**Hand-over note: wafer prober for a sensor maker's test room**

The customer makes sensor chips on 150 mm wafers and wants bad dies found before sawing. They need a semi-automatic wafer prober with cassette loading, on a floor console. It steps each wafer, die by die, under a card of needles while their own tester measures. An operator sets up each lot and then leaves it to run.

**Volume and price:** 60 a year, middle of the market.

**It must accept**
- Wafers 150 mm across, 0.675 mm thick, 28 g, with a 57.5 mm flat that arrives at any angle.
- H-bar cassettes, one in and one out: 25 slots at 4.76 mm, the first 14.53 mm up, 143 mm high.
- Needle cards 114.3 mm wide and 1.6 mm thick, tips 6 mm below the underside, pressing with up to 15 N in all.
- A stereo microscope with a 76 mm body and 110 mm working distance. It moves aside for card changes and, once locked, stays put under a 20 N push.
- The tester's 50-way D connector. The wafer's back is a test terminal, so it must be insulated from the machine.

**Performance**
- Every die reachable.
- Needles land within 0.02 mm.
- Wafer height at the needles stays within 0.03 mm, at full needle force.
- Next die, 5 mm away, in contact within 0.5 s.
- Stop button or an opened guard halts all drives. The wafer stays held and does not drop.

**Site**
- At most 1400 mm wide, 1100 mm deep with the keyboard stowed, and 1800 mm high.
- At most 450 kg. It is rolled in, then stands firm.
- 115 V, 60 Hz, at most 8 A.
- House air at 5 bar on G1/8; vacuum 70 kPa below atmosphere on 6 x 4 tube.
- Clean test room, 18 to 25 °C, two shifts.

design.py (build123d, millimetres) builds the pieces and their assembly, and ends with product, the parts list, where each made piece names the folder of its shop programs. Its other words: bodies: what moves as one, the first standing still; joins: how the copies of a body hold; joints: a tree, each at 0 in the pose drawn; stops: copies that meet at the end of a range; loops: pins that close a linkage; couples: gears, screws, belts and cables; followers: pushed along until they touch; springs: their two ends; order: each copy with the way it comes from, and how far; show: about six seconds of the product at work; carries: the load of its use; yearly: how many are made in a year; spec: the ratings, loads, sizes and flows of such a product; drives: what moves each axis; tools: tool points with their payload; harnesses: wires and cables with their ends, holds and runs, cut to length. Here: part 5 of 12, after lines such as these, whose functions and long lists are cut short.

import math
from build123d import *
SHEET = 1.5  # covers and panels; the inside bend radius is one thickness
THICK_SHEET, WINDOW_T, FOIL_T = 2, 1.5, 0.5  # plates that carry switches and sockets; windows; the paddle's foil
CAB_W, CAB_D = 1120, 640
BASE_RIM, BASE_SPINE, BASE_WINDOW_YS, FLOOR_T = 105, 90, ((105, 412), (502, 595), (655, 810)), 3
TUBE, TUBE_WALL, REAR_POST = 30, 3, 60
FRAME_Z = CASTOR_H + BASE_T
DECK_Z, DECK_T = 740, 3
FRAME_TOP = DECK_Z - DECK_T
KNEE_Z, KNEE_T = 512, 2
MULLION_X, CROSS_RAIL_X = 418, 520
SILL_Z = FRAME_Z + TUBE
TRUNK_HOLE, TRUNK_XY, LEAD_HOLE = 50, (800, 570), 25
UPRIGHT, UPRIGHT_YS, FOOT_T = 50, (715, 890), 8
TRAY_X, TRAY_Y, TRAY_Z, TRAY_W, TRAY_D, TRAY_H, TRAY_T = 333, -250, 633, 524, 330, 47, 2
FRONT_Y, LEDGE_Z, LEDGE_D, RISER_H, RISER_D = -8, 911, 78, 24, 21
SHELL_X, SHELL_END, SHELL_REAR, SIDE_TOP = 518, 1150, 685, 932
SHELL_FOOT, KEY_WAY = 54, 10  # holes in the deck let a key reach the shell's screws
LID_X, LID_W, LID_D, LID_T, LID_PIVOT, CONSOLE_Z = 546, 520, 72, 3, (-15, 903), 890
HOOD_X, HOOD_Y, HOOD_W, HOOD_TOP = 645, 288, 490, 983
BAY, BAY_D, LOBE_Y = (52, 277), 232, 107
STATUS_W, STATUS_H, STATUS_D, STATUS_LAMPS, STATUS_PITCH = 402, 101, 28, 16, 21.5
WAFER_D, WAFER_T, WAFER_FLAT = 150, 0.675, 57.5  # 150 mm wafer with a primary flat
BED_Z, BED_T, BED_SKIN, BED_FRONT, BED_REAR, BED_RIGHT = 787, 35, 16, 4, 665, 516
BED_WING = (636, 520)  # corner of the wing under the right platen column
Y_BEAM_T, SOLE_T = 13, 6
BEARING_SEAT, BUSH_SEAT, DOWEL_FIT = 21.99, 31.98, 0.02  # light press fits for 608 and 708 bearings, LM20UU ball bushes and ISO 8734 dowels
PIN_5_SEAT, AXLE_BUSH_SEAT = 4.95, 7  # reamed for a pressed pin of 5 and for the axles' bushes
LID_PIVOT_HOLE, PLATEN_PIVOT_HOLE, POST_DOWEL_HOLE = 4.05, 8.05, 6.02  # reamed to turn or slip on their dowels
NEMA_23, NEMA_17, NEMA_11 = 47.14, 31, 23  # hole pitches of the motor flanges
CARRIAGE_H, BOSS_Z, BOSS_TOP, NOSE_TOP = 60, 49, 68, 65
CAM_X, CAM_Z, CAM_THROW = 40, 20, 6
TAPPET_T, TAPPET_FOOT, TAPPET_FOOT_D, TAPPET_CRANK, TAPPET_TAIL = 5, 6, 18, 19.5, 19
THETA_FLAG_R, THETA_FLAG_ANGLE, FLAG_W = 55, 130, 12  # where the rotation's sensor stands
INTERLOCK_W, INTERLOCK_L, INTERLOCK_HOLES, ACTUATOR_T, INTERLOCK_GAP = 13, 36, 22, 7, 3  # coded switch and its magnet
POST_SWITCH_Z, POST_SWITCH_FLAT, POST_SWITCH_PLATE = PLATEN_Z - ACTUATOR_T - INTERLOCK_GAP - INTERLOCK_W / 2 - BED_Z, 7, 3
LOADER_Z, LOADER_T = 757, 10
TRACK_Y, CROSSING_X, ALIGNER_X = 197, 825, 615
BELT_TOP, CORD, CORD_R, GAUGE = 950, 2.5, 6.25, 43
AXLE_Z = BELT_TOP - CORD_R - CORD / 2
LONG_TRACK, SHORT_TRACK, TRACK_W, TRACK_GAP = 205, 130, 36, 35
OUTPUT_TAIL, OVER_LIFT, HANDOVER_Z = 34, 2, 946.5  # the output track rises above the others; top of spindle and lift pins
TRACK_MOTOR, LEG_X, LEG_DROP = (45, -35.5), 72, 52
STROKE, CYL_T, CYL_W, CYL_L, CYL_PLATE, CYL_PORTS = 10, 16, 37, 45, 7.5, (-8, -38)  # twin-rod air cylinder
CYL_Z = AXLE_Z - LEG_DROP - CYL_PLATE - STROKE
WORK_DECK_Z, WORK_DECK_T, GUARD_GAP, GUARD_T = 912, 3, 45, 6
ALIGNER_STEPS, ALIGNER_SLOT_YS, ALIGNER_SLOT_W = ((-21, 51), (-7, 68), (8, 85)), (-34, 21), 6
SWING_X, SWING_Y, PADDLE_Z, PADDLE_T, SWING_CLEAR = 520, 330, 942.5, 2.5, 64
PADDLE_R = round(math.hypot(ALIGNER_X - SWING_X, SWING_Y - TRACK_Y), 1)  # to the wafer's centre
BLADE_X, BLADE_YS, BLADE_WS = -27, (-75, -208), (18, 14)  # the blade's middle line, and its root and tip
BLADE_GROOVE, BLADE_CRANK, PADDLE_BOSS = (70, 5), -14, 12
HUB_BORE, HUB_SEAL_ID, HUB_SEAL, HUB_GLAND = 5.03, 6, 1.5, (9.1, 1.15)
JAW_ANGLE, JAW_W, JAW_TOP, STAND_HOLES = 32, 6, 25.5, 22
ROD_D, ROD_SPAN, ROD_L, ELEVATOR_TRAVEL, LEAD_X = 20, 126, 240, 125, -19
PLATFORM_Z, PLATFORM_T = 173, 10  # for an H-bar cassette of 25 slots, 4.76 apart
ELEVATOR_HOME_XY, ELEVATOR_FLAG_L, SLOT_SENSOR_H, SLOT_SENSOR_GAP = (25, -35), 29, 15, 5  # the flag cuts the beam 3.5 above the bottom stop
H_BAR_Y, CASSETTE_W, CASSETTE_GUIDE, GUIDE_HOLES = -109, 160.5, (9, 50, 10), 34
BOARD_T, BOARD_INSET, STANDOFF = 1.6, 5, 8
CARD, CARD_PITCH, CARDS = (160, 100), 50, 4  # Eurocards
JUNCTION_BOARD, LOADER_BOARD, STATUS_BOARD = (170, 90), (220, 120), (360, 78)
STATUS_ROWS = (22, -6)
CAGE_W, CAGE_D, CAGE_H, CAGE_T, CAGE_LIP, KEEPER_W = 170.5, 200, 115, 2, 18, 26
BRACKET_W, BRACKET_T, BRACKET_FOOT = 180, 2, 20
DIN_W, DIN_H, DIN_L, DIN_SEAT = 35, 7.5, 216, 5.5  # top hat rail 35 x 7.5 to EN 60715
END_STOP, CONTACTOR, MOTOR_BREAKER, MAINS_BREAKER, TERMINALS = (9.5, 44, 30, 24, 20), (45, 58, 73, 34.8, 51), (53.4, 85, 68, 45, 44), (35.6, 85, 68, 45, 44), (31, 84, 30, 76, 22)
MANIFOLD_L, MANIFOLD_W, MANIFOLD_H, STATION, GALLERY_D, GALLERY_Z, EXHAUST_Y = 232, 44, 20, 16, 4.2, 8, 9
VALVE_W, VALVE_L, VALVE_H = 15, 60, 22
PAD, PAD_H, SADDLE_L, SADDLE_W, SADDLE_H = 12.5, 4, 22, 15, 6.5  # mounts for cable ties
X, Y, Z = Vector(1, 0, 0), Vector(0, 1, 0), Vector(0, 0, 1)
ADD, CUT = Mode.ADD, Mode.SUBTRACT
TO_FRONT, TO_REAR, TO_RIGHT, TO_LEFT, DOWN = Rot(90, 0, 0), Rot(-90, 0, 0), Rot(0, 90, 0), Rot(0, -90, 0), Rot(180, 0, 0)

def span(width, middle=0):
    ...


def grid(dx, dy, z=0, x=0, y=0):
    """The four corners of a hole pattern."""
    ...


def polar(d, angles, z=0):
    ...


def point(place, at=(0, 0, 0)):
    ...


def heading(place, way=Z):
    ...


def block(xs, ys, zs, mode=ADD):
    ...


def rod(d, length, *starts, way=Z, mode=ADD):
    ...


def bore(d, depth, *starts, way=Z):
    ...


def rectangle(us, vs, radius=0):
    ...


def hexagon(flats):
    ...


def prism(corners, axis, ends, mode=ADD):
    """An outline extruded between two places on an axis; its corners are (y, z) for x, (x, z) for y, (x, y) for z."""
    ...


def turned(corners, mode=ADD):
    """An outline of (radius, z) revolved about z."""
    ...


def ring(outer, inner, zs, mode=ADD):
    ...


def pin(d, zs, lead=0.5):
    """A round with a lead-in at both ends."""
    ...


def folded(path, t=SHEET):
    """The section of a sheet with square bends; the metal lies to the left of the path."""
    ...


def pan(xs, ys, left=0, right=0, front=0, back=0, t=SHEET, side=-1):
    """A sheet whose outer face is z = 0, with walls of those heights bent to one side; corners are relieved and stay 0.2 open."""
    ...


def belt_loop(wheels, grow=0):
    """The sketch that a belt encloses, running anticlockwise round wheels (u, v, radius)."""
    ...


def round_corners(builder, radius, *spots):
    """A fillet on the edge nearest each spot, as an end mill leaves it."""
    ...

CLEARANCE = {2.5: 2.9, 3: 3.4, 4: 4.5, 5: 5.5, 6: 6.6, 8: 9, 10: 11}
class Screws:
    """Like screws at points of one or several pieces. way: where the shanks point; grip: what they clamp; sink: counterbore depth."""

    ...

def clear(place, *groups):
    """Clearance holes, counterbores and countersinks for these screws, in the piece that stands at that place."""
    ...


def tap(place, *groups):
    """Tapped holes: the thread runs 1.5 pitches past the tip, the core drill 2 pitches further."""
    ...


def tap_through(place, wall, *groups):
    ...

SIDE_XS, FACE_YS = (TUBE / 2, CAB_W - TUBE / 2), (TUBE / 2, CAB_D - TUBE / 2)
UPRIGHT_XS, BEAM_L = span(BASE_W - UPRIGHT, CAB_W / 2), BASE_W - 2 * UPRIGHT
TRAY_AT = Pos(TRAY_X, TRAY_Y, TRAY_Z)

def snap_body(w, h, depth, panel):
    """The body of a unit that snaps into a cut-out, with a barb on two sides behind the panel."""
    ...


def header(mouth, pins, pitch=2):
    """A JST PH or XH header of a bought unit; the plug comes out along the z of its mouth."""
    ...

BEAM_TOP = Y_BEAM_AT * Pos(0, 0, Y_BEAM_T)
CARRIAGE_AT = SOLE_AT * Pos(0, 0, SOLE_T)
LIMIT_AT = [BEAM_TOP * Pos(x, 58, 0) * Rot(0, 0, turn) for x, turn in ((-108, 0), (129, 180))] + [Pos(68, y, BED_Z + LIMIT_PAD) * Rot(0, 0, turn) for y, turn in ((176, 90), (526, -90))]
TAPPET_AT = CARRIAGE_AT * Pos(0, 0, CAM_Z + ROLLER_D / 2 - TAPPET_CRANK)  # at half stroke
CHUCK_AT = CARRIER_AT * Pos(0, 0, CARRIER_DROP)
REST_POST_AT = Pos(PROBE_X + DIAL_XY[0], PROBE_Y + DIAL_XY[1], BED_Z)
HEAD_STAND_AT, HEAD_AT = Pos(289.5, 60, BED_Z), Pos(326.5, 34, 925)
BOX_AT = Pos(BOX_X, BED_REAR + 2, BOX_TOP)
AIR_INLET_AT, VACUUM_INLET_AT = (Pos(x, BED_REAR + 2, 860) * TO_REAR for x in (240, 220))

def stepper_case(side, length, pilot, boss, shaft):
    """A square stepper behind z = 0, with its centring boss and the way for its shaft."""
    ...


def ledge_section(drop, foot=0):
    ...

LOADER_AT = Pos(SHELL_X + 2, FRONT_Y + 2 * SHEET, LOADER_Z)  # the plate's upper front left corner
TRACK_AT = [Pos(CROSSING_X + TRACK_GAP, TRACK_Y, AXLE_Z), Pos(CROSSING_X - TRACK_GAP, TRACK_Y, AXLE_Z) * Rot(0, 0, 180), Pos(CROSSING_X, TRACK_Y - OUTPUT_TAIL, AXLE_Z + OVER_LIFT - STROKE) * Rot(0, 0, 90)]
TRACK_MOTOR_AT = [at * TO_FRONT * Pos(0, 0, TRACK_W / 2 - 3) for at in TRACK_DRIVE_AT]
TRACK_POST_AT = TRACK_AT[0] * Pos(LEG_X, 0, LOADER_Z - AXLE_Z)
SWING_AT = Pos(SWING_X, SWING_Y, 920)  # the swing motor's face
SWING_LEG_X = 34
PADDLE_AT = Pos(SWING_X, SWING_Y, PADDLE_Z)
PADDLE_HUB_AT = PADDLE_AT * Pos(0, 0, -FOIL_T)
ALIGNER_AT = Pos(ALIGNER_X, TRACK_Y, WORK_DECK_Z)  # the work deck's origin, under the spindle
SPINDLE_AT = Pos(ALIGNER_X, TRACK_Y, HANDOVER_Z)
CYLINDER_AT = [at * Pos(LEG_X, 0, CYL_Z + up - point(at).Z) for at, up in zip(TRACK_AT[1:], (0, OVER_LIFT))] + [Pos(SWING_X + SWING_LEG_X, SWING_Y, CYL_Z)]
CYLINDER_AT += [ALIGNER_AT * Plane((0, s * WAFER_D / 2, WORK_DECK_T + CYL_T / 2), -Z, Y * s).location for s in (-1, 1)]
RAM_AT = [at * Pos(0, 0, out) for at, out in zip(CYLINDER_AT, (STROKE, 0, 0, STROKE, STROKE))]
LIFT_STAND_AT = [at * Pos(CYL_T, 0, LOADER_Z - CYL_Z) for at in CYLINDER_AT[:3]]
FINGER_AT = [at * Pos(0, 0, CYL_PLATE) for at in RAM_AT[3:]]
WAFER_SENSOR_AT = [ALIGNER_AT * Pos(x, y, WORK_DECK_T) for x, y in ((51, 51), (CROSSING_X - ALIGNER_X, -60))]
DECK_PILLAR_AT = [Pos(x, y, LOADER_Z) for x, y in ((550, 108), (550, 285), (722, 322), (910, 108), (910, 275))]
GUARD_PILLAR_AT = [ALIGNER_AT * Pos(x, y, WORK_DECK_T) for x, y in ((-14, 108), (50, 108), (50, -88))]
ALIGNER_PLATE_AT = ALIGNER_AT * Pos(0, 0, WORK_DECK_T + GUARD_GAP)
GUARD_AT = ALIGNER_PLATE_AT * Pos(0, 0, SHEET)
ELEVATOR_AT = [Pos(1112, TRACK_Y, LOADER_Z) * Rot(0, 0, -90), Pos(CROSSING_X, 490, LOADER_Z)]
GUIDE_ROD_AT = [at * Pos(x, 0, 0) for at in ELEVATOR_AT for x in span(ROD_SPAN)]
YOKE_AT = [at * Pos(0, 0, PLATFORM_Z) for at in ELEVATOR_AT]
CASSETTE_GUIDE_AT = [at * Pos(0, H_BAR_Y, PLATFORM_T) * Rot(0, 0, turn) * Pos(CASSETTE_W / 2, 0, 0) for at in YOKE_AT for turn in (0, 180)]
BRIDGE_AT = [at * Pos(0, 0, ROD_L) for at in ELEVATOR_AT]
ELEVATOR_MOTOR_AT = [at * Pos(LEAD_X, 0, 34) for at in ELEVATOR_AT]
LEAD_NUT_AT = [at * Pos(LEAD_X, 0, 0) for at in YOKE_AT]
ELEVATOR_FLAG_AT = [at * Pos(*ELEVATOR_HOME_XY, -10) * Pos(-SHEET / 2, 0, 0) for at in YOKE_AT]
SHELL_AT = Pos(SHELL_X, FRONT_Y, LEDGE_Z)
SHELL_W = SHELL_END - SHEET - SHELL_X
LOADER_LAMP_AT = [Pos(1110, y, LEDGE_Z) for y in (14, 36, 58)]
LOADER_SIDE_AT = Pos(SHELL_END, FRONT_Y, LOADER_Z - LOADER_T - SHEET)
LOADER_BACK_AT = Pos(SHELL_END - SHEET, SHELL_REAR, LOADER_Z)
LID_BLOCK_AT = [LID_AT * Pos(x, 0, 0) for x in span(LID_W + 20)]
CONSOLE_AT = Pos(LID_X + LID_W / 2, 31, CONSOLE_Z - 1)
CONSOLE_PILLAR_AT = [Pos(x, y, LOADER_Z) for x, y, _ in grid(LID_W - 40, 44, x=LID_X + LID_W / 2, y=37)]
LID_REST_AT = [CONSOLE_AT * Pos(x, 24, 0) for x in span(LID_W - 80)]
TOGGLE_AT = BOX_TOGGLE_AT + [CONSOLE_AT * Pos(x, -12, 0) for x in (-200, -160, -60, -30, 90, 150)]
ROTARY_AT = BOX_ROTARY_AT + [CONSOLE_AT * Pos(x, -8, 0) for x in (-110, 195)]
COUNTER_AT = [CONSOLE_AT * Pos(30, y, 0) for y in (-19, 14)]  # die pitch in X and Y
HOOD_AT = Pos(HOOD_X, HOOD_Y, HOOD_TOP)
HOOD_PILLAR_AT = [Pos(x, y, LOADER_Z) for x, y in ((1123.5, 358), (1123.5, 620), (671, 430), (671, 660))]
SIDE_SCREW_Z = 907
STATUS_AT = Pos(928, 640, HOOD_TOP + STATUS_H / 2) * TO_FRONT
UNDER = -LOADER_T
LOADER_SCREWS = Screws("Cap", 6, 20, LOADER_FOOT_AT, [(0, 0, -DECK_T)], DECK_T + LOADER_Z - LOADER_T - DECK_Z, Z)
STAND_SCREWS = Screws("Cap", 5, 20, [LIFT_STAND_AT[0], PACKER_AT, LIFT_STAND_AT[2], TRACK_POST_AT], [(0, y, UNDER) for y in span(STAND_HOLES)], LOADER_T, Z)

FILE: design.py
CYLINDER_SCREWS = Screws("Cap", 3, 20, CYLINDER_AT, [(3 - CYL_T / 2, 0, z) for z in (-12, -33)], CYL_T - 3, X, sink=3)
TRACK_SCREWS = Screws("Cap", 4, 55, TRACK_AT, [(LEG_X, y, 50 - LEG_DROP) for y in span(12)], 50, sink=7)
TRACK_MOTOR_SCREWS = Screws("Button", 2.5, 5, TRACK_MOTOR_AT, grid(NEMA_11, NEMA_11, 3), 3)
SPINDLE_MOTOR_SCREWS = Screws("Button", 2.5, 5, ALIGNER_AT, grid(NEMA_11, NEMA_11, WORK_DECK_T), WORK_DECK_T)
SPINDLE_SCREW = Screws("Set", 3, 4, SPINDLE_AT, [(6.5, 0, -21)], -0.5, -X)
SWING_MOTOR_SCREWS = Screws("Cap", 3, 8, SWING_AT, grid(NEMA_17, NEMA_17, 4), 4)
SWING_BRACKET_SCREWS = Screws("Cap", 4, 40, RAM_AT[2], [(0, y, CYL_PLATE + 35) for y in span(12)], 35, sink=11)
PADDLE_HUB_SCREW = Screws("Set", 3, 4, PADDLE_HUB_AT, [(6.5, 0, -9)], -4.5, -X)
PADDLE_SCREWS = Screws("Sunk", 3, 8, PADDLE_AT, polar(15, (90, 200, 340), PADDLE_T), PADDLE_T + FOIL_T)
FINGER_SCREWS = Screws("Sunk", 4, 10, FINGER_AT, [(0, y, 5) for y in span(12)], 5)
WAFER_SENSOR_SCREWS = Screws("Cap", 3, 8, WAFER_SENSOR_AT, [(x, 0, 4) for x in span(14)], 4)
PILLAR_SCREWS = Screws("Cap", 4, 16, DECK_PILLAR_AT + CONSOLE_PILLAR_AT + HOOD_PILLAR_AT, [(0, 0, -5.5)], 5.5, Z, sink=4.5)
WORK_DECK_SCREWS = Screws("Cap", 4, 10, DECK_PILLAR_AT, [(0, 0, WORK_DECK_Z + WORK_DECK_T - LOADER_Z)], WORK_DECK_T)
GUARD_PILLAR_SCREWS = Screws("Cap", 4, 10, GUARD_PILLAR_AT, [(0, 0, -WORK_DECK_T)], WORK_DECK_T, Z)
GUARD_SCREWS = Screws("Cap", 4, 10, GUARD_PILLAR_AT, [(0, 0, GUARD_GAP + SHEET + 3)], SHEET + 3)
ROD_FOOT_SCREWS = Screws("Cap", 6, 20, GUIDE_ROD_AT, [(0, 0, UNDER)], LOADER_T, Z)
BRIDGE_SCREWS = Screws("Cap", 6, 16, GUIDE_ROD_AT, [(0, 0, ROD_L + 6)], 6, sink=4)
ELEVATOR_MOTOR_SCREWS = Screws("Cap", 3, 40, ELEVATOR_MOTOR_AT, grid(NEMA_17, NEMA_17), 34)
LEAD_NUT_SCREWS = Screws("Cap", 3, 10, LEAD_NUT_AT, [(x, 0, 3.5) for x in span(16)], 3.5)
ELEVATOR_FLAG_SCREWS = Screws("Button", 3, 8, ELEVATOR_FLAG_AT, [(x, 0, -SHEET) for x in (9, 16)], SHEET, Z)
PLATFORM_SCREWS = Screws("Sunk", 4, 16, YOKE_AT, [(x, -30, PLATFORM_T) for x in (-50, 0, 50)], PLATFORM_T)
CASSETTE_GUIDE_SCREWS = Screws("Cap", 3, 16, CASSETTE_GUIDE_AT, [(5.5, y, -PLATFORM_T) for y in span(GUIDE_HOLES)], PLATFORM_T, Z)
SHELL_SCREWS = Screws("Button", 4, 8, SHELL_AT, [(x, SHELL_FOOT - 8, LOADER_Z + UNDER - SHEET - LEDGE_Z) for x in (170, 350, 555)], SHEET, Z)
SIDE_FOOT_SCREWS = Screws("Button", 4, 8, LOADER_SIDE_AT, [(-13, y, 0) for y in (75, 330, 600)], SHEET, Z)
SIDE_PILLAR_SCREW = Screws("Button", 4, 25, HOOD_PILLAR_AT[0], [(26.5, 0, SIDE_SCREW_Z - LOADER_Z)], 18.5, -X)
SIDE_BACK_SCREWS = Screws("Button", 3, 5, LOADER_BACK_AT, [(SHEET, -8, z) for z in (20, SIDE_SCREW_Z - LOADER_Z)], SHEET, -X)
BACK_SCREWS = Screws("Button", 4, 8, LOADER_BACK_AT, [(x, SHEET, UNDER / 2) for x in (-40, -250, -460)], SHEET, -Y)
LID_BLOCK_SCREWS = Screws("Button", 3, 8, LID_BLOCK_AT, [(x, FRONT_Y + SHEET - LID_PIVOT[0], -18) for x in span(10)], SHEET, -Y)
CONSOLE_SCREWS = Screws("Button", 4, 8, CONSOLE_PILLAR_AT, [(0, 0, point(CONSOLE_AT).Z - LOADER_Z)], 2)
HOOD_SCREWS = Screws("Button", 4, 8, HOOD_PILLAR_AT, [(0, 0, HOOD_TOP - LOADER_Z)], SHEET)
STATUS_SCREWS = Screws("Button", 4, 8, STATUS_AT, [(x, -STATUS_H / 2 - SHEET, -17) for x in span(320)], 2 * SHEET, Y)


# ================================================================ Loader: pieces


def make_loader_plate():
    origin = point(LOADER_AT)
    w, d, notch_x, notch_y = SHELL_END - 2 * SHEET - origin.X, SHELL_REAR - origin.Y, BED_WING[0] + 5 - origin.X, BED_WING[1] - 12 - origin.Y
    with BuildPart() as plate:
        prism([(0, 0, 2), (w, 0, 2), (w, d, 2), (notch_x, d, 2), (notch_x, notch_y, 6), (0, notch_y, 2)], "z", (UNDER, 0))
        bore(TRUNK_HOLE + 10, LOADER_T, (TRUNK_XY[0] - origin.X, TRUNK_XY[1] - origin.Y, UNDER))
        clear(LOADER_AT, STAND_SCREWS, PILLAR_SCREWS, ROD_FOOT_SCREWS)
        tap_through(LOADER_AT, LOADER_T, LOADER_SCREWS, SHELL_SCREWS, SIDE_FOOT_SCREWS, MANIFOLD_SCREWS, HOME_SENSOR_SCREWS, BOND_SCREWS, ELEVATOR_MOTOR_SCREWS)
        bore(3, LOADER_T, *[point(LOADER_AT.inverse() * at) for at in BOARD_PILLAR_AT], way=-Z)
        tap(LOADER_AT, BACK_SCREWS)
    return plate.part


def make_cylinder_body():
    with BuildPart() as body:
        prism(rectangle(span(CYL_T), span(CYL_W), 1.5), "z", (-CYL_L, 0))
        bore(5.05, CYL_L - 4, *[(0, y, 0) for y in span(24)], way=-Z)
        bore(3, 4, *[(0, CYL_W / 2, z) for z in CYL_PORTS], way=-Y)  # air ports
        clear(CYLINDER_AT, CYLINDER_SCREWS)
    return body.part


def make_cylinder_ram():
    with BuildPart() as ram:
        prism(rectangle(span(CYL_T - 2), span(CYL_W - 2), 1.5), "z", (1.5, CYL_PLATE))
        rod(5, 42.5, *[(0, y, -41) for y in span(24)])
        bore(4, 6, *[(0, y, 1.5) for y in span(12)])
    return ram.part


def make_lift_stand():
    with BuildPart() as stand:
        block(span(CYL_T), span(TRACK_W), (0, CYL_Z - LOADER_Z - 3))
        tap(LIFT_STAND_AT, STAND_SCREWS, CYLINDER_SCREWS)
    return stand.part


def make_stand_packer():
    with BuildPart() as packer:
        prism(rectangle(span(CYL_T), span(TRACK_W), 1), "z", (0, OVER_LIFT))
        bore(CLEARANCE[5], OVER_LIFT, *[(0, y, 0) for y in span(STAND_HOLES)])
    return packer.part


def make_track_post():
    with BuildPart() as post:
        block(span(CYL_T), span(TRACK_W), (0, AXLE_Z - LEG_DROP - LOADER_Z))
        tap(TRACK_POST_AT, STAND_SCREWS, TRACK_SCREWS)
    return post.part


def make_track_leg():
    x, z = TRACK_MOTOR
    with BuildPart() as leg:
        block((x - 17, LEG_X + 10), span(TRACK_W), (-LEG_DROP, -6))
        prism(rectangle((x - 30, x + 15), (-LEG_DROP - 10, z + 15), 4), "y", (3 - TRACK_W / 2, TRACK_W / 2), CUT)
        bore(22.1, 3, (x, -TRACK_W / 2, z), way=Y)
        clear(TRACK_AT, TRACK_SCREWS, TRACK_MOTOR_SCREWS)
    return leg.part


def make_track_bar(length):
    with BuildPart() as bar:
        prism(rectangle((-6, length + 6), (-6, 5), 2), "y", span(TRACK_W))
        bore(AXLE_BUSH_SEAT, TRACK_W, *[(x, -TRACK_W / 2, 0) for x in (0, length)], way=Y)
        clear(TRACK_AT, TRACK_SCREWS)
    return bar.part


def make_short_track_bar():
    return make_track_bar(SHORT_TRACK)


def make_long_track_bar():
    with BuildPart() as bar:
        add(make_track_bar(LONG_TRACK))
        bore(24, 11, (CROSSING_X - TRACK_GAP - ALIGNER_X, 0, -6))  # for the spindle
    return bar.part


def make_axle_bush():
    with BuildPart() as bush:
        turned([(2.52, -6), (3.51, -6), (3.51, 0), (4.5, 0), (4.5, 0.9), (2.52, 0.9)])
    return bush.part


def make_track_pulley():
    with BuildPart() as pulley:
        ring(2 * CORD_R + 0.5, PIN_5_SEAT, span(5))
        Torus(CORD_R, CORD / 2, mode=CUT)
        ring(2 * CORD_R + 1, 2 * CORD_R, span(CORD), CUT)
    return pulley.part


def make_track_belt(length):
    path = belt_loop([(0, 0, CORD_R), (*TRACK_MOTOR, CORD_R), (length, 0, CORD_R)]).wire()
    with BuildPart() as belt:
        with BuildSketch(Plane(path @ 0, Z, path % 0)):
            Circle(CORD / 2)
        sweep(path=path)
    return belt.part


def make_small_motor():
    with BuildPart() as case:
        stepper_case(28, 32, 22, 2, 5)
        header(SMALL_HEADER, 4)
        bore(2.5, 2.5, *grid(NEMA_11, NEMA_11), way=-Z)
    return case.part


def make_size_17_motor():
    with BuildPart() as case:
        stepper_case(42, 34, 22, 2, 5)
        header(SIZE_17_HEADER, 4)
        bore(3, 4.5, *grid(NEMA_17, NEMA_17, -4.5), *grid(NEMA_17, NEMA_17, -34))
    return case.part


def make_elevator_motor():  # screwed down from above
    with BuildPart() as case:
        stepper_case(42, 34, 22, 2, 5)
        header(SIZE_17_HEADER, 4)
        clear(ELEVATOR_MOTOR_AT, ELEVATOR_MOTOR_SCREWS)
    return case.part


def make_work_deck():
    with BuildPart() as deck:
        prism([(-75, -99, 3), (302, -99, 3), (302, 88, 3), (116, 88, 3), (116, 138, 3), (-30, 138, 3), (-30, 103, 3), (-75, 103, 3)], "z", (0, WORK_DECK_T))
        with Locations(*[ALIGNER_AT.inverse() * at for at in TRACK_AT]):  # ways for each track's leg and belts
            block((3, 100), span(GAUGE + 9), span(100), CUT)
            for y in span(GAUGE):
                block((100, 185), span(6, y), span(100), CUT)
        block(span(GAUGE + 9, CROSSING_X - ALIGNER_X), (0, 100), span(100), CUT)
        bore(22.1, WORK_DECK_T)
        clear(ALIGNER_AT, SPINDLE_MOTOR_SCREWS, WORK_DECK_SCREWS, GUARD_PILLAR_SCREWS)
        tap_through(ALIGNER_AT, WORK_DECK_T, CYLINDER_SCREWS, WAFER_SENSOR_SCREWS, HOME_SENSOR_SCREWS)
        for d, spots in ((12, DECK_HOLES), (8, [point(at * THROTTLE_BARB) for at in THROTTLE_AT[6:]])):  # for sensor plugs and tubes
            bore(d, WORK_DECK_T, *[(p.X - ALIGNER_X, p.Y - TRACK_Y, 0) for p in spots])
    return deck.part


def make_aligner_spindle():
    with BuildPart() as spindle:
        turned([(HUB_BORE / 2, -26), (7, -26), (7, -4), (11, -3), (11, 0), (9, 0), (9, -0.4), (1, -0.4), (1, -12.9), (HUB_BORE / 2, -13.5)])
        bore(3, 8, (0, 0, -21), way=X)
    return spindle.part


def make_centring_finger():  # -x is up; the wafer rides in over the jaw, which is wider than its flat, and is lowered beside it
    centre, radius = -WAFER_D / 2 - CYL_PLATE, WAFER_D / 2 + 0.1 + JAW_W / 2
    with BuildPart() as finger:
        with BuildSketch(Plane.YZ.offset(-10)) as jaw:
            SlotArc(Edge.make_circle(radius, Plane((0, centre, 0)), 90 - JAW_ANGLE, 90 + JAW_ANGLE), JAW_W)
            Rectangle(28, 10)
            fillet([jaw.vertices().sort_by_distance((y, -2.6, 0))[0] for y in span(28)], 4)
        extrude(amount=10 - JAW_TOP)
        block((-10, 7), span(28), (0, 5))
        clear(FINGER_AT, FINGER_SCREWS)
    return finger.part


def make_swing_bracket():
    with BuildPart() as bracket:
        prism(rectangle((-21, SWING_LEG_X + 8), span(42), 3), "z", (0, 4))
        block(span(16, SWING_LEG_X), span(TRACK_W), (CYL_Z + CYL_PLATE - point(SWING_AT).Z, 0))
        bore(22.1, 4)
        clear(SWING_AT, SWING_MOTOR_SCREWS, SWING_BRACKET_SCREWS)
    return bracket.part


def make_paddle_hub():
    with BuildPart() as hub:
        turned([(HUB_BORE / 2, -13), (11, -13), (11, 0), (HUB_BORE / 2, 0)])
        bore(*HUB_GLAND, way=-Z)
        bore(3, 12, (0, 0, -9), way=X)
        tap(PADDLE_HUB_AT, PADDLE_SCREWS)
    return hub.part


def make_hub_seal():
    with BuildPart() as seal:
        Torus((HUB_SEAL_ID + HUB_SEAL) / 2, HUB_SEAL / 2)
    return seal.part


def paddle_plan():
    """A straight tapered blade on a cranked root. It passes under the wafer beside the spindle and the lift pins."""
    (root, tip), (wide, narrow), r = BLADE_YS, [span(w, BLADE_X) for w in BLADE_WS], PADDLE_BOSS
    return [(r, r, r - 1), (-r, r, r - 1), (-r, BLADE_CRANK - 12, 20), (wide[0], root, 20), (narrow[0], tip, 6), (narrow[1], tip, 6), (wide[1], root - 4, 20), (r, BLADE_CRANK, 20)]


def make_paddle():  # vacuum holds the wafer with 24 N, twenty times what its overhang asks
    port = BLADE_GROOVE[0] / 2 - BLADE_GROOVE[1] - PADDLE_R
    with BuildPart() as paddle:
        prism(paddle_plan(), "z", (0, PADDLE_T))
        with BuildSketch(Plane.XY.offset(PADDLE_T)), Locations((BLADE_X, -PADDLE_R)):
            SlotOverall(*BLADE_GROOVE, rotation=90)
        extrude(amount=-0.4, mode=CUT)
        bore(2, PADDLE_T, (BLADE_X, port, 0))
        way = [(0, 1.5, 1.2), (0, BLADE_CRANK - 6, 6), (BLADE_X, BLADE_YS[0] - 2, 6), (BLADE_X, port - 1.5, 1.2)]
        prism([(x - 1.5, y, r) for x, y, r in way] + [(x + 1.5, y, r) for x, y, r in way[::-1]], "z", (0, 1), CUT)
        clear(PADDLE_AT, PADDLE_SCREWS)
    return paddle.part


def make_paddle_foil():  # closes the vacuum groove
    with BuildPart() as foil:
        prism(paddle_plan(), "z", (-FOIL_T, 0))
        bore(2, FOIL_T, way=-Z)
        clear(PADDLE_AT, PADDLE_SCREWS)
    return foil.part


def make_pillar(length):
    with BuildPart() as pillar:
        prism(hexagon(8), "z", (0, length))
        bore(4, 12, (0, 0, 0), (0, 0, length - 12))
    return pillar.part


def make_aligner_plate():  # it carries the guard and shades the flat finder's sensor
    left, tip, front, right = -41, -50, -56, 30
    window = [(right, front, 2), (left, front, 4)]
    for low, high in [span(ALIGNER_SLOT_W, y) for y in ALIGNER_SLOT_YS]:
        window += [(left, low, 1), (tip, low, 2.5), (tip, high, 2.5), (left, high, 1)]
    y = window.pop()[1]
    for x, step in ALIGNER_STEPS:
        window += [(x, y, 1), (x, step, 2)]
        y = step
    with BuildPart() as plate:
        prism([(-74, -98, 6), (59, -98, 10), (59, 128, 10), (-19, 128, 4), (-24, 106, 4), (-72, 60, 6)], "z", (0, SHEET))
        prism(window + [(right, y, 2)], "z", (0, SHEET), CUT)
        bore(3, SHEET, (-52, 32, 0), (-52, -45, 0))
        clear(ALIGNER_PLATE_AT, GUARD_SCREWS)
    return plate.part


def make_clear_guard():
    with BuildPart() as guard:
        prism([(-85, -103, 14), (62, -103, 14), (62, 133, 14), (-15, 133, 10), (-80, 71, 10)], "z", (0, GUARD_T))
        bore(20, GUARD_T, (-42, 63, 0), (-42, -81, 0))
        bore(14, 3, *[point(at) for at in GUARD_SCREWS.seen_from(GUARD_AT)])
        clear(GUARD_AT, GUARD_SCREWS)
    return guard.part


def make_guide_rod():
    with BuildPart() as guide:
        pin(ROD_D, (0, ROD_L), 1)
        tap(GUIDE_ROD_AT, ROD_FOOT_SCREWS, BRIDGE_SCREWS)
    return guide.part


def make_stop_sleeve():
    with BuildPart() as sleeve:
        ring(ROD_D + 10, ROD_D - 0.08, (0, PLATFORM_Z - 22 - ELEVATOR_TRAVEL))
    return sleeve.part


def make_elevator_bridge():
    with BuildPart() as bridge:
        prism(rectangle(span(ROD_SPAN + 34), span(36), 4), "z", (0, 10))
        bore(9, 10, (LEAD_X, 0, 0))
        clear(BRIDGE_AT, BRIDGE_SCREWS)
        tap(BRIDGE_AT, HOME_SENSOR_SCREWS)
    return bridge.part


def make_elevator_yoke():
    bosses = [(x, 0, -22) for x in span(ROD_SPAN)]
    with BuildPart() as yoke:
        prism(rectangle(span(ROD_SPAN), (-50, 14), 4), "z", (-10, 0))
        rod(42, 42, *bosses)
        round_corners(yoke, 7, *[(s * x, y, -5) for s in (-1, 1) for x, y in ((ROD_SPAN / 2, -21), (ROD_SPAN / 2 - 15.6, 14))])
        bore(BUSH_SEAT, 42, *bosses)
        bore(10.3, 10, (LEAD_X, 0, -10))
        tap_through(YOKE_AT, 10, LEAD_NUT_SCREWS, PLATFORM_SCREWS, ELEVATOR_FLAG_SCREWS)
    return yoke.part


def make_elevator_flag():  # its lower edge is the elevator's datum
    with BuildPart() as flag:
        prism(folded([(21, 0), (0, 0), (0, -ELEVATOR_FLAG_L)]), "y", span(FLAG_W))
        clear(ELEVATOR_FLAG_AT, ELEVATOR_FLAG_SCREWS)
    return flag.part


def make_cassette_platform():
    half, slot = CASSETTE_W / 2 + CASSETTE_GUIDE[0], GAUGE / 2 + 6
    with BuildPart() as platform:
        prism([(-half, -185, 5), (-slot, -185, 3), (-slot, -86, 8), (slot, -86, 8), (slot, -185, 3), (half, -185, 5), (half, -22, 5), (-half, -22, 5)], "z", (0, PLATFORM_T))
        block(span(2 * half), span(7, H_BAR_Y), (PLATFORM_T - 3, PLATFORM_T), CUT)  # locates the cassette's H-bar
        clear(YOKE_AT, PLATFORM_SCREWS, CASSETTE_GUIDE_SCREWS)
    return platform.part


def make_cassette_guide():  # it leads the cassette's wall onto the belts' line
    width, length, height = CASSETTE_GUIDE
    with BuildPart() as guide:
        prism([(0, 0), (width, 0), (width, height), (2.5, height), (0, height / 2)], "y", span(length))
        tap_through(CASSETTE_GUIDE_AT, height, CASSETTE_GUIDE_SCREWS)
    return guide.part


def make_lead_screw():
    with BuildPart() as screw:
        pin(5, (-30, 4), 0.3)
        pin(8, (2.1, ROD_L - 28))
    return screw.part


def make_lead_nut():
    with BuildPart() as nut:
        turned([(4, -10), (5.1, -10), (5.1, 0), (11, 0), (11, 3.5), (4, 3.5)])
        clear(LEAD_NUT_AT, LEAD_NUT_SCREWS)
    return nut.part


def make_loader_shell():
    with BuildPart() as shell:
        prism(ledge_section(LEDGE_Z - LOADER_Z + LOADER_T + SHEET, SHELL_FOOT), "x", (0, SHELL_W))
        block((LID_X - SHELL_X, LID_X + LID_W - SHELL_X), (0, LID_D), (CONSOLE_Z - LEDGE_Z, 0), CUT)
        bore(6, SHEET, *[point(SHELL_AT.inverse() * at) for at in LOADER_LAMP_AT], way=-Z)
        clear(SHELL_AT, SHELL_SCREWS, LID_BLOCK_SCREWS)
    return shell.part


def make_loader_side():
    foot, length = point(LOADER_SIDE_AT).Z, SHELL_REAR + SHEET - FRONT_Y
    top = SIDE_TOP - foot
    with BuildPart() as side:
        prism(folded([(-22, 0), (0, 0), (0, top), (-15, top)]), "y", (0, length))
        block((-22, 0), (0, LEDGE_D + RISER_D + 1), (LEDGE_Z - foot, top), CUT)
        block((-22, 0), (0, SHELL_FOOT + 1), (0, 2 * SHEET), CUT)  # clears the shell's foot
        clear(LOADER_SIDE_AT, SIDE_FOOT_SCREWS, SIDE_PILLAR_SCREW, SIDE_BACK_SCREWS)
    return side.part


def make_loader_back():
    width, flange = SHELL_END - SHEET - HOOD_X, (2, SIDE_TOP - LOADER_Z - 5)
    with BuildPart() as back:
        prism(folded([(0, -16), (0, SHEET), (-20, SHEET)]), "z", flange)
        block((-width, -15), (0, SHEET), (UNDER, HOOD_TOP - LOADER_Z))
        with Locations((-width / 2, 0, 110)), GridLocations(16, 1, 20, 1):
            Box(5, 10, 70, mode=CUT)
        bore(16.2, SHEET, point(LOADER_BACK_AT.inverse() * TOWER_SOCKET_AT), way=-Y)
        clear(LOADER_BACK_AT, BACK_SCREWS)
        tap_through(LOADER_BACK_AT, SHEET, SIDE_BACK_SCREWS)
    return back.part


def make_lid_block():
    back = FRONT_Y - LID_PIVOT[0]
    with BuildPart() as hinge:
        prism([(-8, -25, 2), (back, -25), (back, 7), (-8, 7, 2)], "x", span(20))
        block(span(28), (-8, -2), (-22, -8))  # the open lid rests on these ledges
        bore(4 - DOWEL_FIT, 20, (-10, 0, 0), way=X)
        tap(LID_BLOCK_AT, LID_BLOCK_SCREWS)
    return hinge.part


def make_console_lid():
    front, top = FRONT_Y - LID_PIVOT[0], LEDGE_Z - LID_PIVOT[1]
    with BuildPart() as lid:
        block(span(LID_W - 0.4), (front, front + LID_D - 1), (top - LID_T, top))
        prism(rectangle(span(LID_W - 60), (front + 12, front + LID_D - 5), 3), "z", (top - 1.5, top), CUT)
        prism(rectangle(span(LID_W - 110), (front + 17, front + LID_D - 10), 3), "z", (0, top), CUT)
    return lid.part


def make_lid_lug():
    front, top = FRONT_Y - LID_PIVOT[0], LEDGE_Z - LID_PIVOT[1]
    with BuildPart() as lug:
        prism([(-5, -5, 4), (5, -5, 4), (front + 6, top - LID_T - 1), (front + 6, top - LID_T), (front, top - LID_T), (front, top), (0, top), (-5, 3)], "x", span(10))
        bore(LID_PIVOT_HOLE, 10, (-5, 0, 0), way=X)
    return lug.part


def make_lid_window():
    with BuildPart() as window:
        prism(rectangle(span(LID_W - 60.4), span(LID_D - 17.4), 3), "z", (-WINDOW_T, 0))
    return window.part


def make_lid_rest():
    with BuildPart() as rest:
        turned([(0, -6), (2, -6), (2, 0), (5, 0), (4, LEDGE_Z - LID_T - CONSOLE_Z + 1, 1), (0, LEDGE_Z - LID_T - CONSOLE_Z + 1)])
    return rest.part


def make_console_plate():
    def seen(places):
        return [point(CONSOLE_AT.inverse() * at) for at in places]

    with BuildPart() as plate:
        prism(rectangle(span(LID_W - 4), span(73), 2), "z", (-THICK_SHEET, 0))
        bore(6.2, THICK_SHEET, *seen(TOGGLE_AT[2:] + ROTARY_AT[2:]), way=-Z)
        bore(4, THICK_SHEET, *seen(LID_REST_AT), way=-Z)
        with Locations(*seen(COUNTER_AT)):
            Box(48, 24, 10, mode=CUT)
        clear(CONSOLE_AT, CONSOLE_SCREWS)
    return plate.part


def make_pitch_counter():
    with BuildPart() as counter:
        block(span(54), span(28), (0, 5))
        snap_body(48, 24, 28, 2)
        header(COUNTER_HEADER, 9)
        rod(20, 3, *[(9 * k - 19.5, 0, -1) for k in range(5)], way=X)
    return counter.part


def make_hood():
    depth, drop = SHELL_REAR - HOOD_Y, HOOD_TOP - SIDE_TOP
    with BuildPart() as hood:
        pan((BAY[1], HOOD_W), (0, depth), right=drop, front=drop)
        pan((0, BAY[0]), (LOBE_Y, depth), left=30, front=30)
        block(BAY, (BAY_D, depth), (-SHEET, 0))
        bore(16, SHEET, point(HOOD_AT.inverse() * STATUS_AT, (0, -STATUS_H / 2, -14)), way=-Z)  # the status panel's lead
        clear(HOOD_AT, HOOD_SCREWS, STATUS_SCREWS)
    return hood.part


def make_bay_liner():
    with BuildPart() as liner:
        prism(folded([(BAY[0], LOBE_Y + 2 * SHEET), (BAY[0], BAY_D), (BAY[1], BAY_D), (BAY[1], 2 * SHEET)]), "z", (SIDE_TOP - HOOD_TOP, -SHEET))
    return liner.part


def make_hood_pillar():
    with BuildPart() as pillar:
        block(span(16), span(16), (0, HOOD_TOP - SHEET - LOADER_Z))
        tap(HOOD_PILLAR_AT, PILLAR_SCREWS, HOOD_SCREWS, SIDE_PILLAR_SCREW)
    return pillar.part


def make_status_case():
    with BuildPart() as case:
        pan(span(STATUS_W), span(STATUS_H), *[STATUS_D] * 4)
        prism(rectangle(span(352), span(82), 2), "z", (-SHEET, 0), CUT)
        bore(4.5, SHEET, (0, STATUS_H / 2, -17), way=-Y)
        bore(16, SHEET, (0, -STATUS_H / 2, -14), way=Y)
        clear(STATUS_AT, STATUS_SCREWS)
    return case.part


def make_status_back():
    half = STATUS_H / 2 - SHEET
    with BuildPart() as back:
        prism(folded([(-half, -8), (-half, -STATUS_D), (half, -STATUS_D), (half, -8)], THICK_SHEET), "x", span(STATUS_W - 4))
        bore(4, THICK_SHEET, (0, half, -17), way=-Y)
        block(span(18), (-half, THICK_SHEET - half), (-22, -8), CUT)
        bore(4.2, STATUS_D, *board_holes(STATUS_BOARD, 4), way=-Z)
        tap_through(STATUS_AT, THICK_SHEET, STATUS_SCREWS)
    return back.part


def make_status_face():
    with BuildPart() as face:
        with BuildSketch():
            RectangleRounded(366, 92, 2)
            with Locations(*[(0, y) for y in STATUS_ROWS]), GridLocations(STATUS_PITCH, 1, STATUS_LAMPS, 1):
                Rectangle(15, 14, mode=CUT)
            with Locations((0, -29)), GridLocations(174, 1, 2, 1):
                Rectangle(164, 16, mode=CUT)
        extrude(amount=SHEET)
    return face.part


def make_status_filter():
    with BuildPart() as pane:
        prism(rectangle(span(351), span(81), 2), "z", (-WINDOW_T, 0))
    return pane.part


def make_status_knob():
    with BuildPart() as knob:
        turned([(0, -6), (2, -6), (2, 0), (6, 0), (6, 17), (14, 17), (14, 23, 1.5), (0, 23)])
    return knob.part


# ================================================================ Electrics and air: places

TIE_MOUNT_AT, TIE_GROUPS, HOLDS = {"Tie pad": [], "Tie saddle": []}, [], {}


class Ties(list):
    """The names of tie mounts on one face of a copy, at spots (x, y, z, way of the bundle, its diameter). Pads stick, saddles are screwed, also through a sheet."""

    def __init__(self, host, *spots, up=Z, frame=Location(), saddle=False, sheet=0):
        kind, height = ("Tie saddle", SADDLE_H) if saddle else ("Tie pad", PAD_H)
        places = [frame * Plane(spot[:3], spot[3], up).location for spot in spots]
        for place, spot in zip(places, spots):
            TIE_MOUNT_AT[kind].append(place)
            self.append(f"{kind}-{len(TIE_MOUNT_AT[kind])}")
            HOLDS[self[-1]] = {"tie": self[-1], "at": point(place, (0, 0, height + spot[4] / 2)), "along": heading(place, X)}
        self.host, self.up = host, heading(frame, up)
        self.screws = Screws("Button", 4, 8 + sheet, places, [(0, 0, 2)], 2 + sheet) if saddle else None
        TIE_GROUPS.append(self)


def level(z, *spots):
    return [(x, y, z, way, d) for x, y, way, d in spots]


def board_holes(size, columns=2):
    w, h = (side - 2 * BOARD_INSET for side in size)
    return [(w * k / (columns - 1) - w / 2, y, 0) for k in range(columns) for y in span(h)]


# Where plugs and leads leave the bought units, in their own frames: z is the way out, x the row of pins.
SMALL_HEADER, SIZE_17_HEADER = Pos(0, -20, -27) * TO_FRONT, Pos(0, -27, -28) * TO_FRONT
READOUT_HEADER, COUNTER_HEADER = Pos(0, 0, -26) * DOWN, Pos(0, 0, -34) * DOWN
STAGE_MOTOR_HEADER, SENSOR_HEADER = Plane((36, 0, -46), Y, X).location, Plane((17.5, 0, 3.1), Y, X).location
LIFT_MOTOR_LEAD = Rot(0, 0, 20) * Pos(0, -30, -22) * TO_FRONT
THROTTLE_BARB, ELBOW_BARB, SWIVEL_BARB = Pos(7.5, 0, 5) * TO_RIGHT, Pos(9, 0, 5) * TO_RIGHT, Pos(13, 0, -12) * TO_RIGHT
VALVE_HEADER, VALVE_PORTS = Pos(0, 6 - VALVE_L / 2, VALVE_H + 6), [Pos(0, y, VALVE_H + 8) for y in (5, -5)]

# In the cabinet
FLOOR_Z = FRAME_Z + FLOOR_T
CAGE_AT = Pos(200, 150, FLOOR_Z)

CARD_AT = [CAGE_AT * Pos(0, CARD_PITCH * (k - (CARDS - 1) / 2), CAGE_H - 0.2 - CARD[1] / 2) * TO_FRONT for k in range(CARDS)]  # prober's drivers, control, loader's drivers twice
GUIDE_AT = [at * Pos(s * (CAGE_W / 2 - CAGE_T), 0, BOARD_T / 2) * Rot(0, -90 * s, 0) for at in CARD_AT for s in (-1, 1)]
KEEPER_AT = [CAGE_AT * Rot(0, 0, turn) * Pos(CAGE_W / 2 + CAGE_LIP - KEEPER_W / 2, 0, CAGE_H) for turn in (180, 0)]
DIN_AT, DIN_ROW = Pos(402, 170, FLOOR_Z), (END_STOP, CONTACTOR, MOTOR_BREAKER, MAINS_BREAKER, TERMINALS, END_STOP)
DEVICE_AT = [DIN_AT * Pos(sum(d[0] for d in DIN_ROW[:k]) + DIN_ROW[k][0] / 2 - sum(d[0] for d in DIN_ROW) / 2, 0, DIN_H - DIN_SEAT) for k in range(len(DIN_ROW))]
LACING_D, LACING_XS, LACING_Z = 8, (300, 470, 720), KNEE_Z - 22
LACING_AT = [Pos(x, TUBE, LACING_Z) for x in LACING_XS]
PANEL_GROMMET_AT = [Pos(x, CAB_D + SHEET, z) * TO_REAR for x, z in ((350, 440), (1010, 160))]
KNEE_GROMMET_AT, DECK_GROMMET_AT, LEAD_GROMMET_AT = Pos(*TRUNK_XY, KNEE_Z + KNEE_T), Pos(*TRUNK_XY, DECK_Z), Pos(MULLION_X + 15, 585, KNEE_Z + KNEE_T)
TOWER_SOCKET_AT = Pos(1045, SHELL_REAR + SHEET, 800) * TO_REAR

# On the prober
JUNCTION_AT = Pos(535, 637, 848) * TO_FRONT
BRACKET_Y = point(JUNCTION_AT).Y + STANDOFF  # the bracket's rear face
UNION_AT = Pos(490, BRACKET_Y, 868) * TO_REAR
INLET_ELBOW_AT = [at * Pos(0, 0, -depth) * DOWN for at, depth in ((AIR_INLET_AT, 7), (VACUUM_INLET_AT, 16))]
# Interlocks of the front cover and the platen: a switch's x points at its magnet, and their long faces are parallel
INTERLOCK_AT = [Pos(498, 62, BED_Z), REST_POST_AT * Plane((0, POST_SWITCH_FLAT + POST_SWITCH_PLATE, POST_SWITCH_Z), Z, Y).location]
ACTUATOR_AT = [at * Pos(INTERLOCK_W / 2 + INTERLOCK_GAP + ACTUATOR_T, 0, z) * TO_LEFT for at, z in zip(INTERLOCK_AT, (9, INTERLOCK_W / 2))]
LOOM_PILLAR_AT = BEAM_TOP * Pos(-193, 32, 0)
LIFT_SENSOR_AT = TAPPET_AT * Pos(-TAPPET_FOOT_D / 2 - 0.5, 0, 0.5 - CAM_THROW) * TO_LEFT  # it sees the tappet's foot when the chuck is down
BIAS_AT, LUG_T = CHUCK_AT * Pos(34, 52, 0) * DOWN, 0.8

# On the loader
LOADER_BOARD_AT, STATUS_BOARD_AT = Pos(990, 610, LOADER_Z + STANDOFF), STATUS_AT * Pos(0, 0, STANDOFF - STATUS_D)
BOARD_PILLAR_AT = [LOADER_BOARD_AT * Pos(x, y, -STANDOFF) for x, y, _ in board_holes(LOADER_BOARD, 3)]
STANDOFF_AT = [at * Pos(x, y, -STANDOFF) for at, holes in ((JUNCTION_AT, board_holes(JUNCTION_BOARD, 3)), (STATUS_BOARD_AT, board_holes(STATUS_BOARD, 4))) for x, y, _ in holes]
BOND_AT = [Pos(575, BRACKET_Y, 802) * TO_REAR, Pos(850, 625, LOADER_Z), Pos(325, 112, FLOOR_Z), Pos(308, 235, FLOOR_Z)]
BOND_AT += [Pos(400, 530, FLOOR_Z), Pos(380, 575, FLOOR_Z), Pos(340, FACE_YS[1], SILL_Z)]  # to the rear panel, and from the floor to the welded frame
# Rotation, swing, both elevators at the bottom, and both cassettes
HOME_SENSOR_AT = [CARRIAGE_AT * Pos(*polar(2 * THETA_FLAG_R, [THETA_FLAG_ANGLE], CARRIAGE_H)[0]) * Rot(0, 0, 90), ALIGNER_AT * Pos(-66, 60, WORK_DECK_T) * Rot(0, 0, -90)]
HOME_SENSOR_AT += [at * Pos(*ELEVATOR_HOME_XY, 0) * Rot(0, 0, -90) for at in ELEVATOR_AT] + [at * Pos(0, -18, 5) * TO_FRONT * Rot(0, 0, 180) for at in BRIDGE_AT]
SENSOR_AT = LIMIT_AT + WAFER_SENSOR_AT + HOME_SENSOR_AT
DECK_HOLES = [point(at, (30, 0, -WORK_DECK_T / 2)) for at in (*WAFER_SENSOR_AT, HOME_SENSOR_AT[1])]
THROTTLE_AT = [at * Pos(0, CYL_W / 2, z) * TO_REAR * Rot(0, 0, turn) for at, turn in zip(CYLINDER_AT, (55, 55, 55, 0, 0)) for z in CYL_PORTS]
SWIVEL_AT = [ALIGNER_AT * Pos(0, 0, -32), SWING_AT * Pos(0, 0, -34) * Rot(0, 0, 90)]
# The manifold's stations from the front: five cylinders, air foot, regulator; then vacuum filter, paddle, spindle, chuck, switch.
# Regulator and filter go in first, and stand two stations apart, so that the side port of each swings past the other.
MANIFOLD_AT = Pos(705, 556, LOADER_Z) * Rot(0, 0, 90)
STATION_XS = [-98 + STATION * k for k in range(6)] + [0, 2 * STATION] + [50 + STATION * k for k in range(4)]
STATION_AT = [MANIFOLD_AT * Pos(x, 0, MANIFOLD_H) for x in STATION_XS]
VALVE_AT = STATION_AT[:5] + STATION_AT[8:11]
FOOT_PORT_AT, REGULATOR_AT, FILTER_AT, VACUUM_SWITCH_AT = (STATION_AT[k] for k in (5, 6, 7, 11))
SUPPLY_PORT, VACUUM_SWITCH_LEAD = Pos(0, 20, 16) * TO_REAR, Pos(0, 0, 30)
GALLERY_PLUG_AT = [MANIFOLD_AT * Pos(s * MANIFOLD_L / 2, 0, GALLERY_Z) * Rot(0, 90 * s, 0) for s in (-1, 1)]
SILENCER_AT = [MANIFOLD_AT * Pos(s * MANIFOLD_L / 2, EXHAUST_Y, GALLERY_Z) * Rot(0, 90 * s, 0) for s in (-1, 1)]
AIR_SWITCH_AT = FOOT_PORT_AT * Pos(0, -12.5, 0)
GALLERY_PLUG_AT += [MANIFOLD_AT * Pos(STATION_XS[5], -MANIFOLD_W / 2, GALLERY_Z) * TO_FRONT]

CAGE_SCREWS = Screws("Cap", 4, 6, CAGE_AT, grid(130, CARD_PITCH, CAGE_T, y=CARD_PITCH / 2), CAGE_T)
KEEPER_SCREWS = Screws("Button", 3, 5, KEEPER_AT, [(5, y, CAGE_T) for y in span(120)], CAGE_T)
DIN_SCREWS = Screws("Button", 4, 5, DIN_AT, [(x, 0, 1) for x in span(DIN_L - 16)], 1)
BRACKET_SCREWS = Screws("Cap", 4, 10, JUNCTION_AT, [(x, BED_Z + BRACKET_T - point(JUNCTION_AT).Z, -STANDOFF - 11) for x in span(BRACKET_W - 24)], BRACKET_T, -Y)
BOARD_SCREWS = Screws("Button", 3, 5, STANDOFF_AT + BOARD_PILLAR_AT, [(0, 0, STANDOFF + BOARD_T)], BOARD_T)
UNION_SCREWS = Screws("Cap", 3, 12, UNION_AT, [(x, 0, 10) for x in span(10)], 10)
INTERLOCK_SCREWS = [Screws("Cap", 3, length, at, [(0, y, INTERLOCK_W) for y in span(INTERLOCK_HOLES)], INTERLOCK_W) for at, length in zip(INTERLOCK_AT, (20, 16))]
INTERLOCK_PLATE_SCREWS = Screws("Cap", 3, 10, INTERLOCK_AT[1], [(x, 0, 0) for x in (-13, -25)], POST_SWITCH_PLATE)
LOOM_PILLAR_SCREW = Screws("Cap", 4, 16, LOOM_PILLAR_AT, [(0, 0, -8)], 8, Z, sink=Y_BEAM_T - 8)
HOME_SENSOR_SCREWS = Screws("Cap", 3, 10, HOME_SENSOR_AT, [(x, 0, 4) for x in span(14)], 4)
BIAS_SCREW = Screws("Button", 3, 5, BIAS_AT, [(0, 0, LUG_T)], LUG_T)
BOND_SCREWS = Screws("Button", 4, 5, BOND_AT, [(0, 0, LUG_T)], LUG_T)
MANIFOLD_SCREWS = Screws("Cap", 4, 25, MANIFOLD_AT, [(x, -15, MANIFOLD_H - 4) for x in span(MANIFOLD_L - 12)], MANIFOLD_H - 4, sink=4)
VALVE_SCREWS = Screws("Cap", 3, 20, VALVE_AT, [(0, y, 14) for y in span(32)], 14, sink=VALVE_H - 14)

# Tie mounts
MAINS_TIES = Ties("Cabinet floor-1", *level(FLOOR_Z, (470, 480, Y, 7), (440, 330, Y, 7), (498, 474, Y, 8), (490, 330, Y, 8), (395, 310, X, 7), (260, 315, X, 7), (522, 480, Y, 7), (515, 330, Y, 7)))
MONITOR_TIES = Ties("Cabinet floor-1", *level(FLOOR_Z, (910, 590, X, 11), (620, 598, X, 7), (545, 480, Y, 7), (540, 330, Y, 7)))
POWER_TIES = Ties("Cabinet floor-1", *level(FLOOR_Z, (296, 279, X, 9), (200, 280, X, 8), (85, 560, Y, 3), (85, 340, Y, 3)))
KEEPER_TIE = Ties("Card keeper-1", (4, -90, CAGE_T, Y, 9), frame=KEEPER_AT[0])
KEYBOARD_TIE = Ties("Top deck-1", (420, 420, FRAME_TOP, Y, 4), up=-Z)
KNEE_TIE = Ties("Knee post-1", (MULLION_X, CAB_D - TUBE, 640, Z, 4), up=-Y)
STAND_TIES = Ties("Lamp upright-1", *[(UPRIGHT_XS[1] - UPRIGHT / 2, UPRIGHT_YS[1], z, Z, 12) for z in (1100, 900, 730, 480, 230)], up=-X)
TRAY_TIE = Ties("Keyboard tray-1", (-110, TRAY_D - 62, TRAY_T, Y, 4), frame=TRAY_AT)
OPTION_TIES = Ties("Option box-1", *[(x, 2, -25, X, d) for x, d in ((55, 4), (-10, 3))], up=Y, frame=BOX_AT)
WALL_TIES = Ties("Rear wall-1", *[(x, BED_REAR, z, X, d) for z, d in ((866, 10.5), (848, 9)) for x in (310, 390)], up=-Y)
TRUNK_ANCHOR = Ties("Rear wall-1", (345, BED_REAR + 2, 768, X, 19), up=Y, saddle=True, sheet=2)
BRACKET_TIES = Ties("Junction bracket-1", (480, BRACKET_Y, 888, X, 10.5), (614, BRACKET_Y, 872, X, 12.5), up=Y)
BED_TIES = Ties("Prober bed-1", *level(BED_Z, (420, 598, X, 9), (280, 602, X, 9), (215, 556, X, 8), (183, 500, Y, 5.5), (183, 296, Y, 5.5), (183, 120, Y, 5.5), (135, 500, Y, 5.5), (125, 556, X, 3), (86, 470, Y, 3), (80, 240, Y, 2), (345, 84, X, 2), (450, 84, X, 2)))
GUTTER_TIES = Ties("Prober bed-1", *level(BED_Z, *[(183, y, Y, 5.5) for y in (456, 238, 180)]))  # under the beam
BED_ANCHORS = Ties("Prober bed-1", *level(BED_Z, (295, 566, X, 9), (135, 320, Y, 5.5), (215, 22, X, 5)), saddle=True)
HEAD_TIE = Ties("Head stand-1", (-4, -24, 100, Z, 3), up=-Y, frame=HEAD_STAND_AT)
POST_TIE = Ties("Rest post-1", (0, POST_SWITCH_FLAT, POST_SWITCH_Z - 48, Z, 2.5), up=Y, frame=REST_POST_AT)
BEAM_ANCHOR = Ties("Loom pillar-1", (0, 0, GUARD_GAP, Y, 5.5), frame=LOOM_PILLAR_AT, saddle=True)
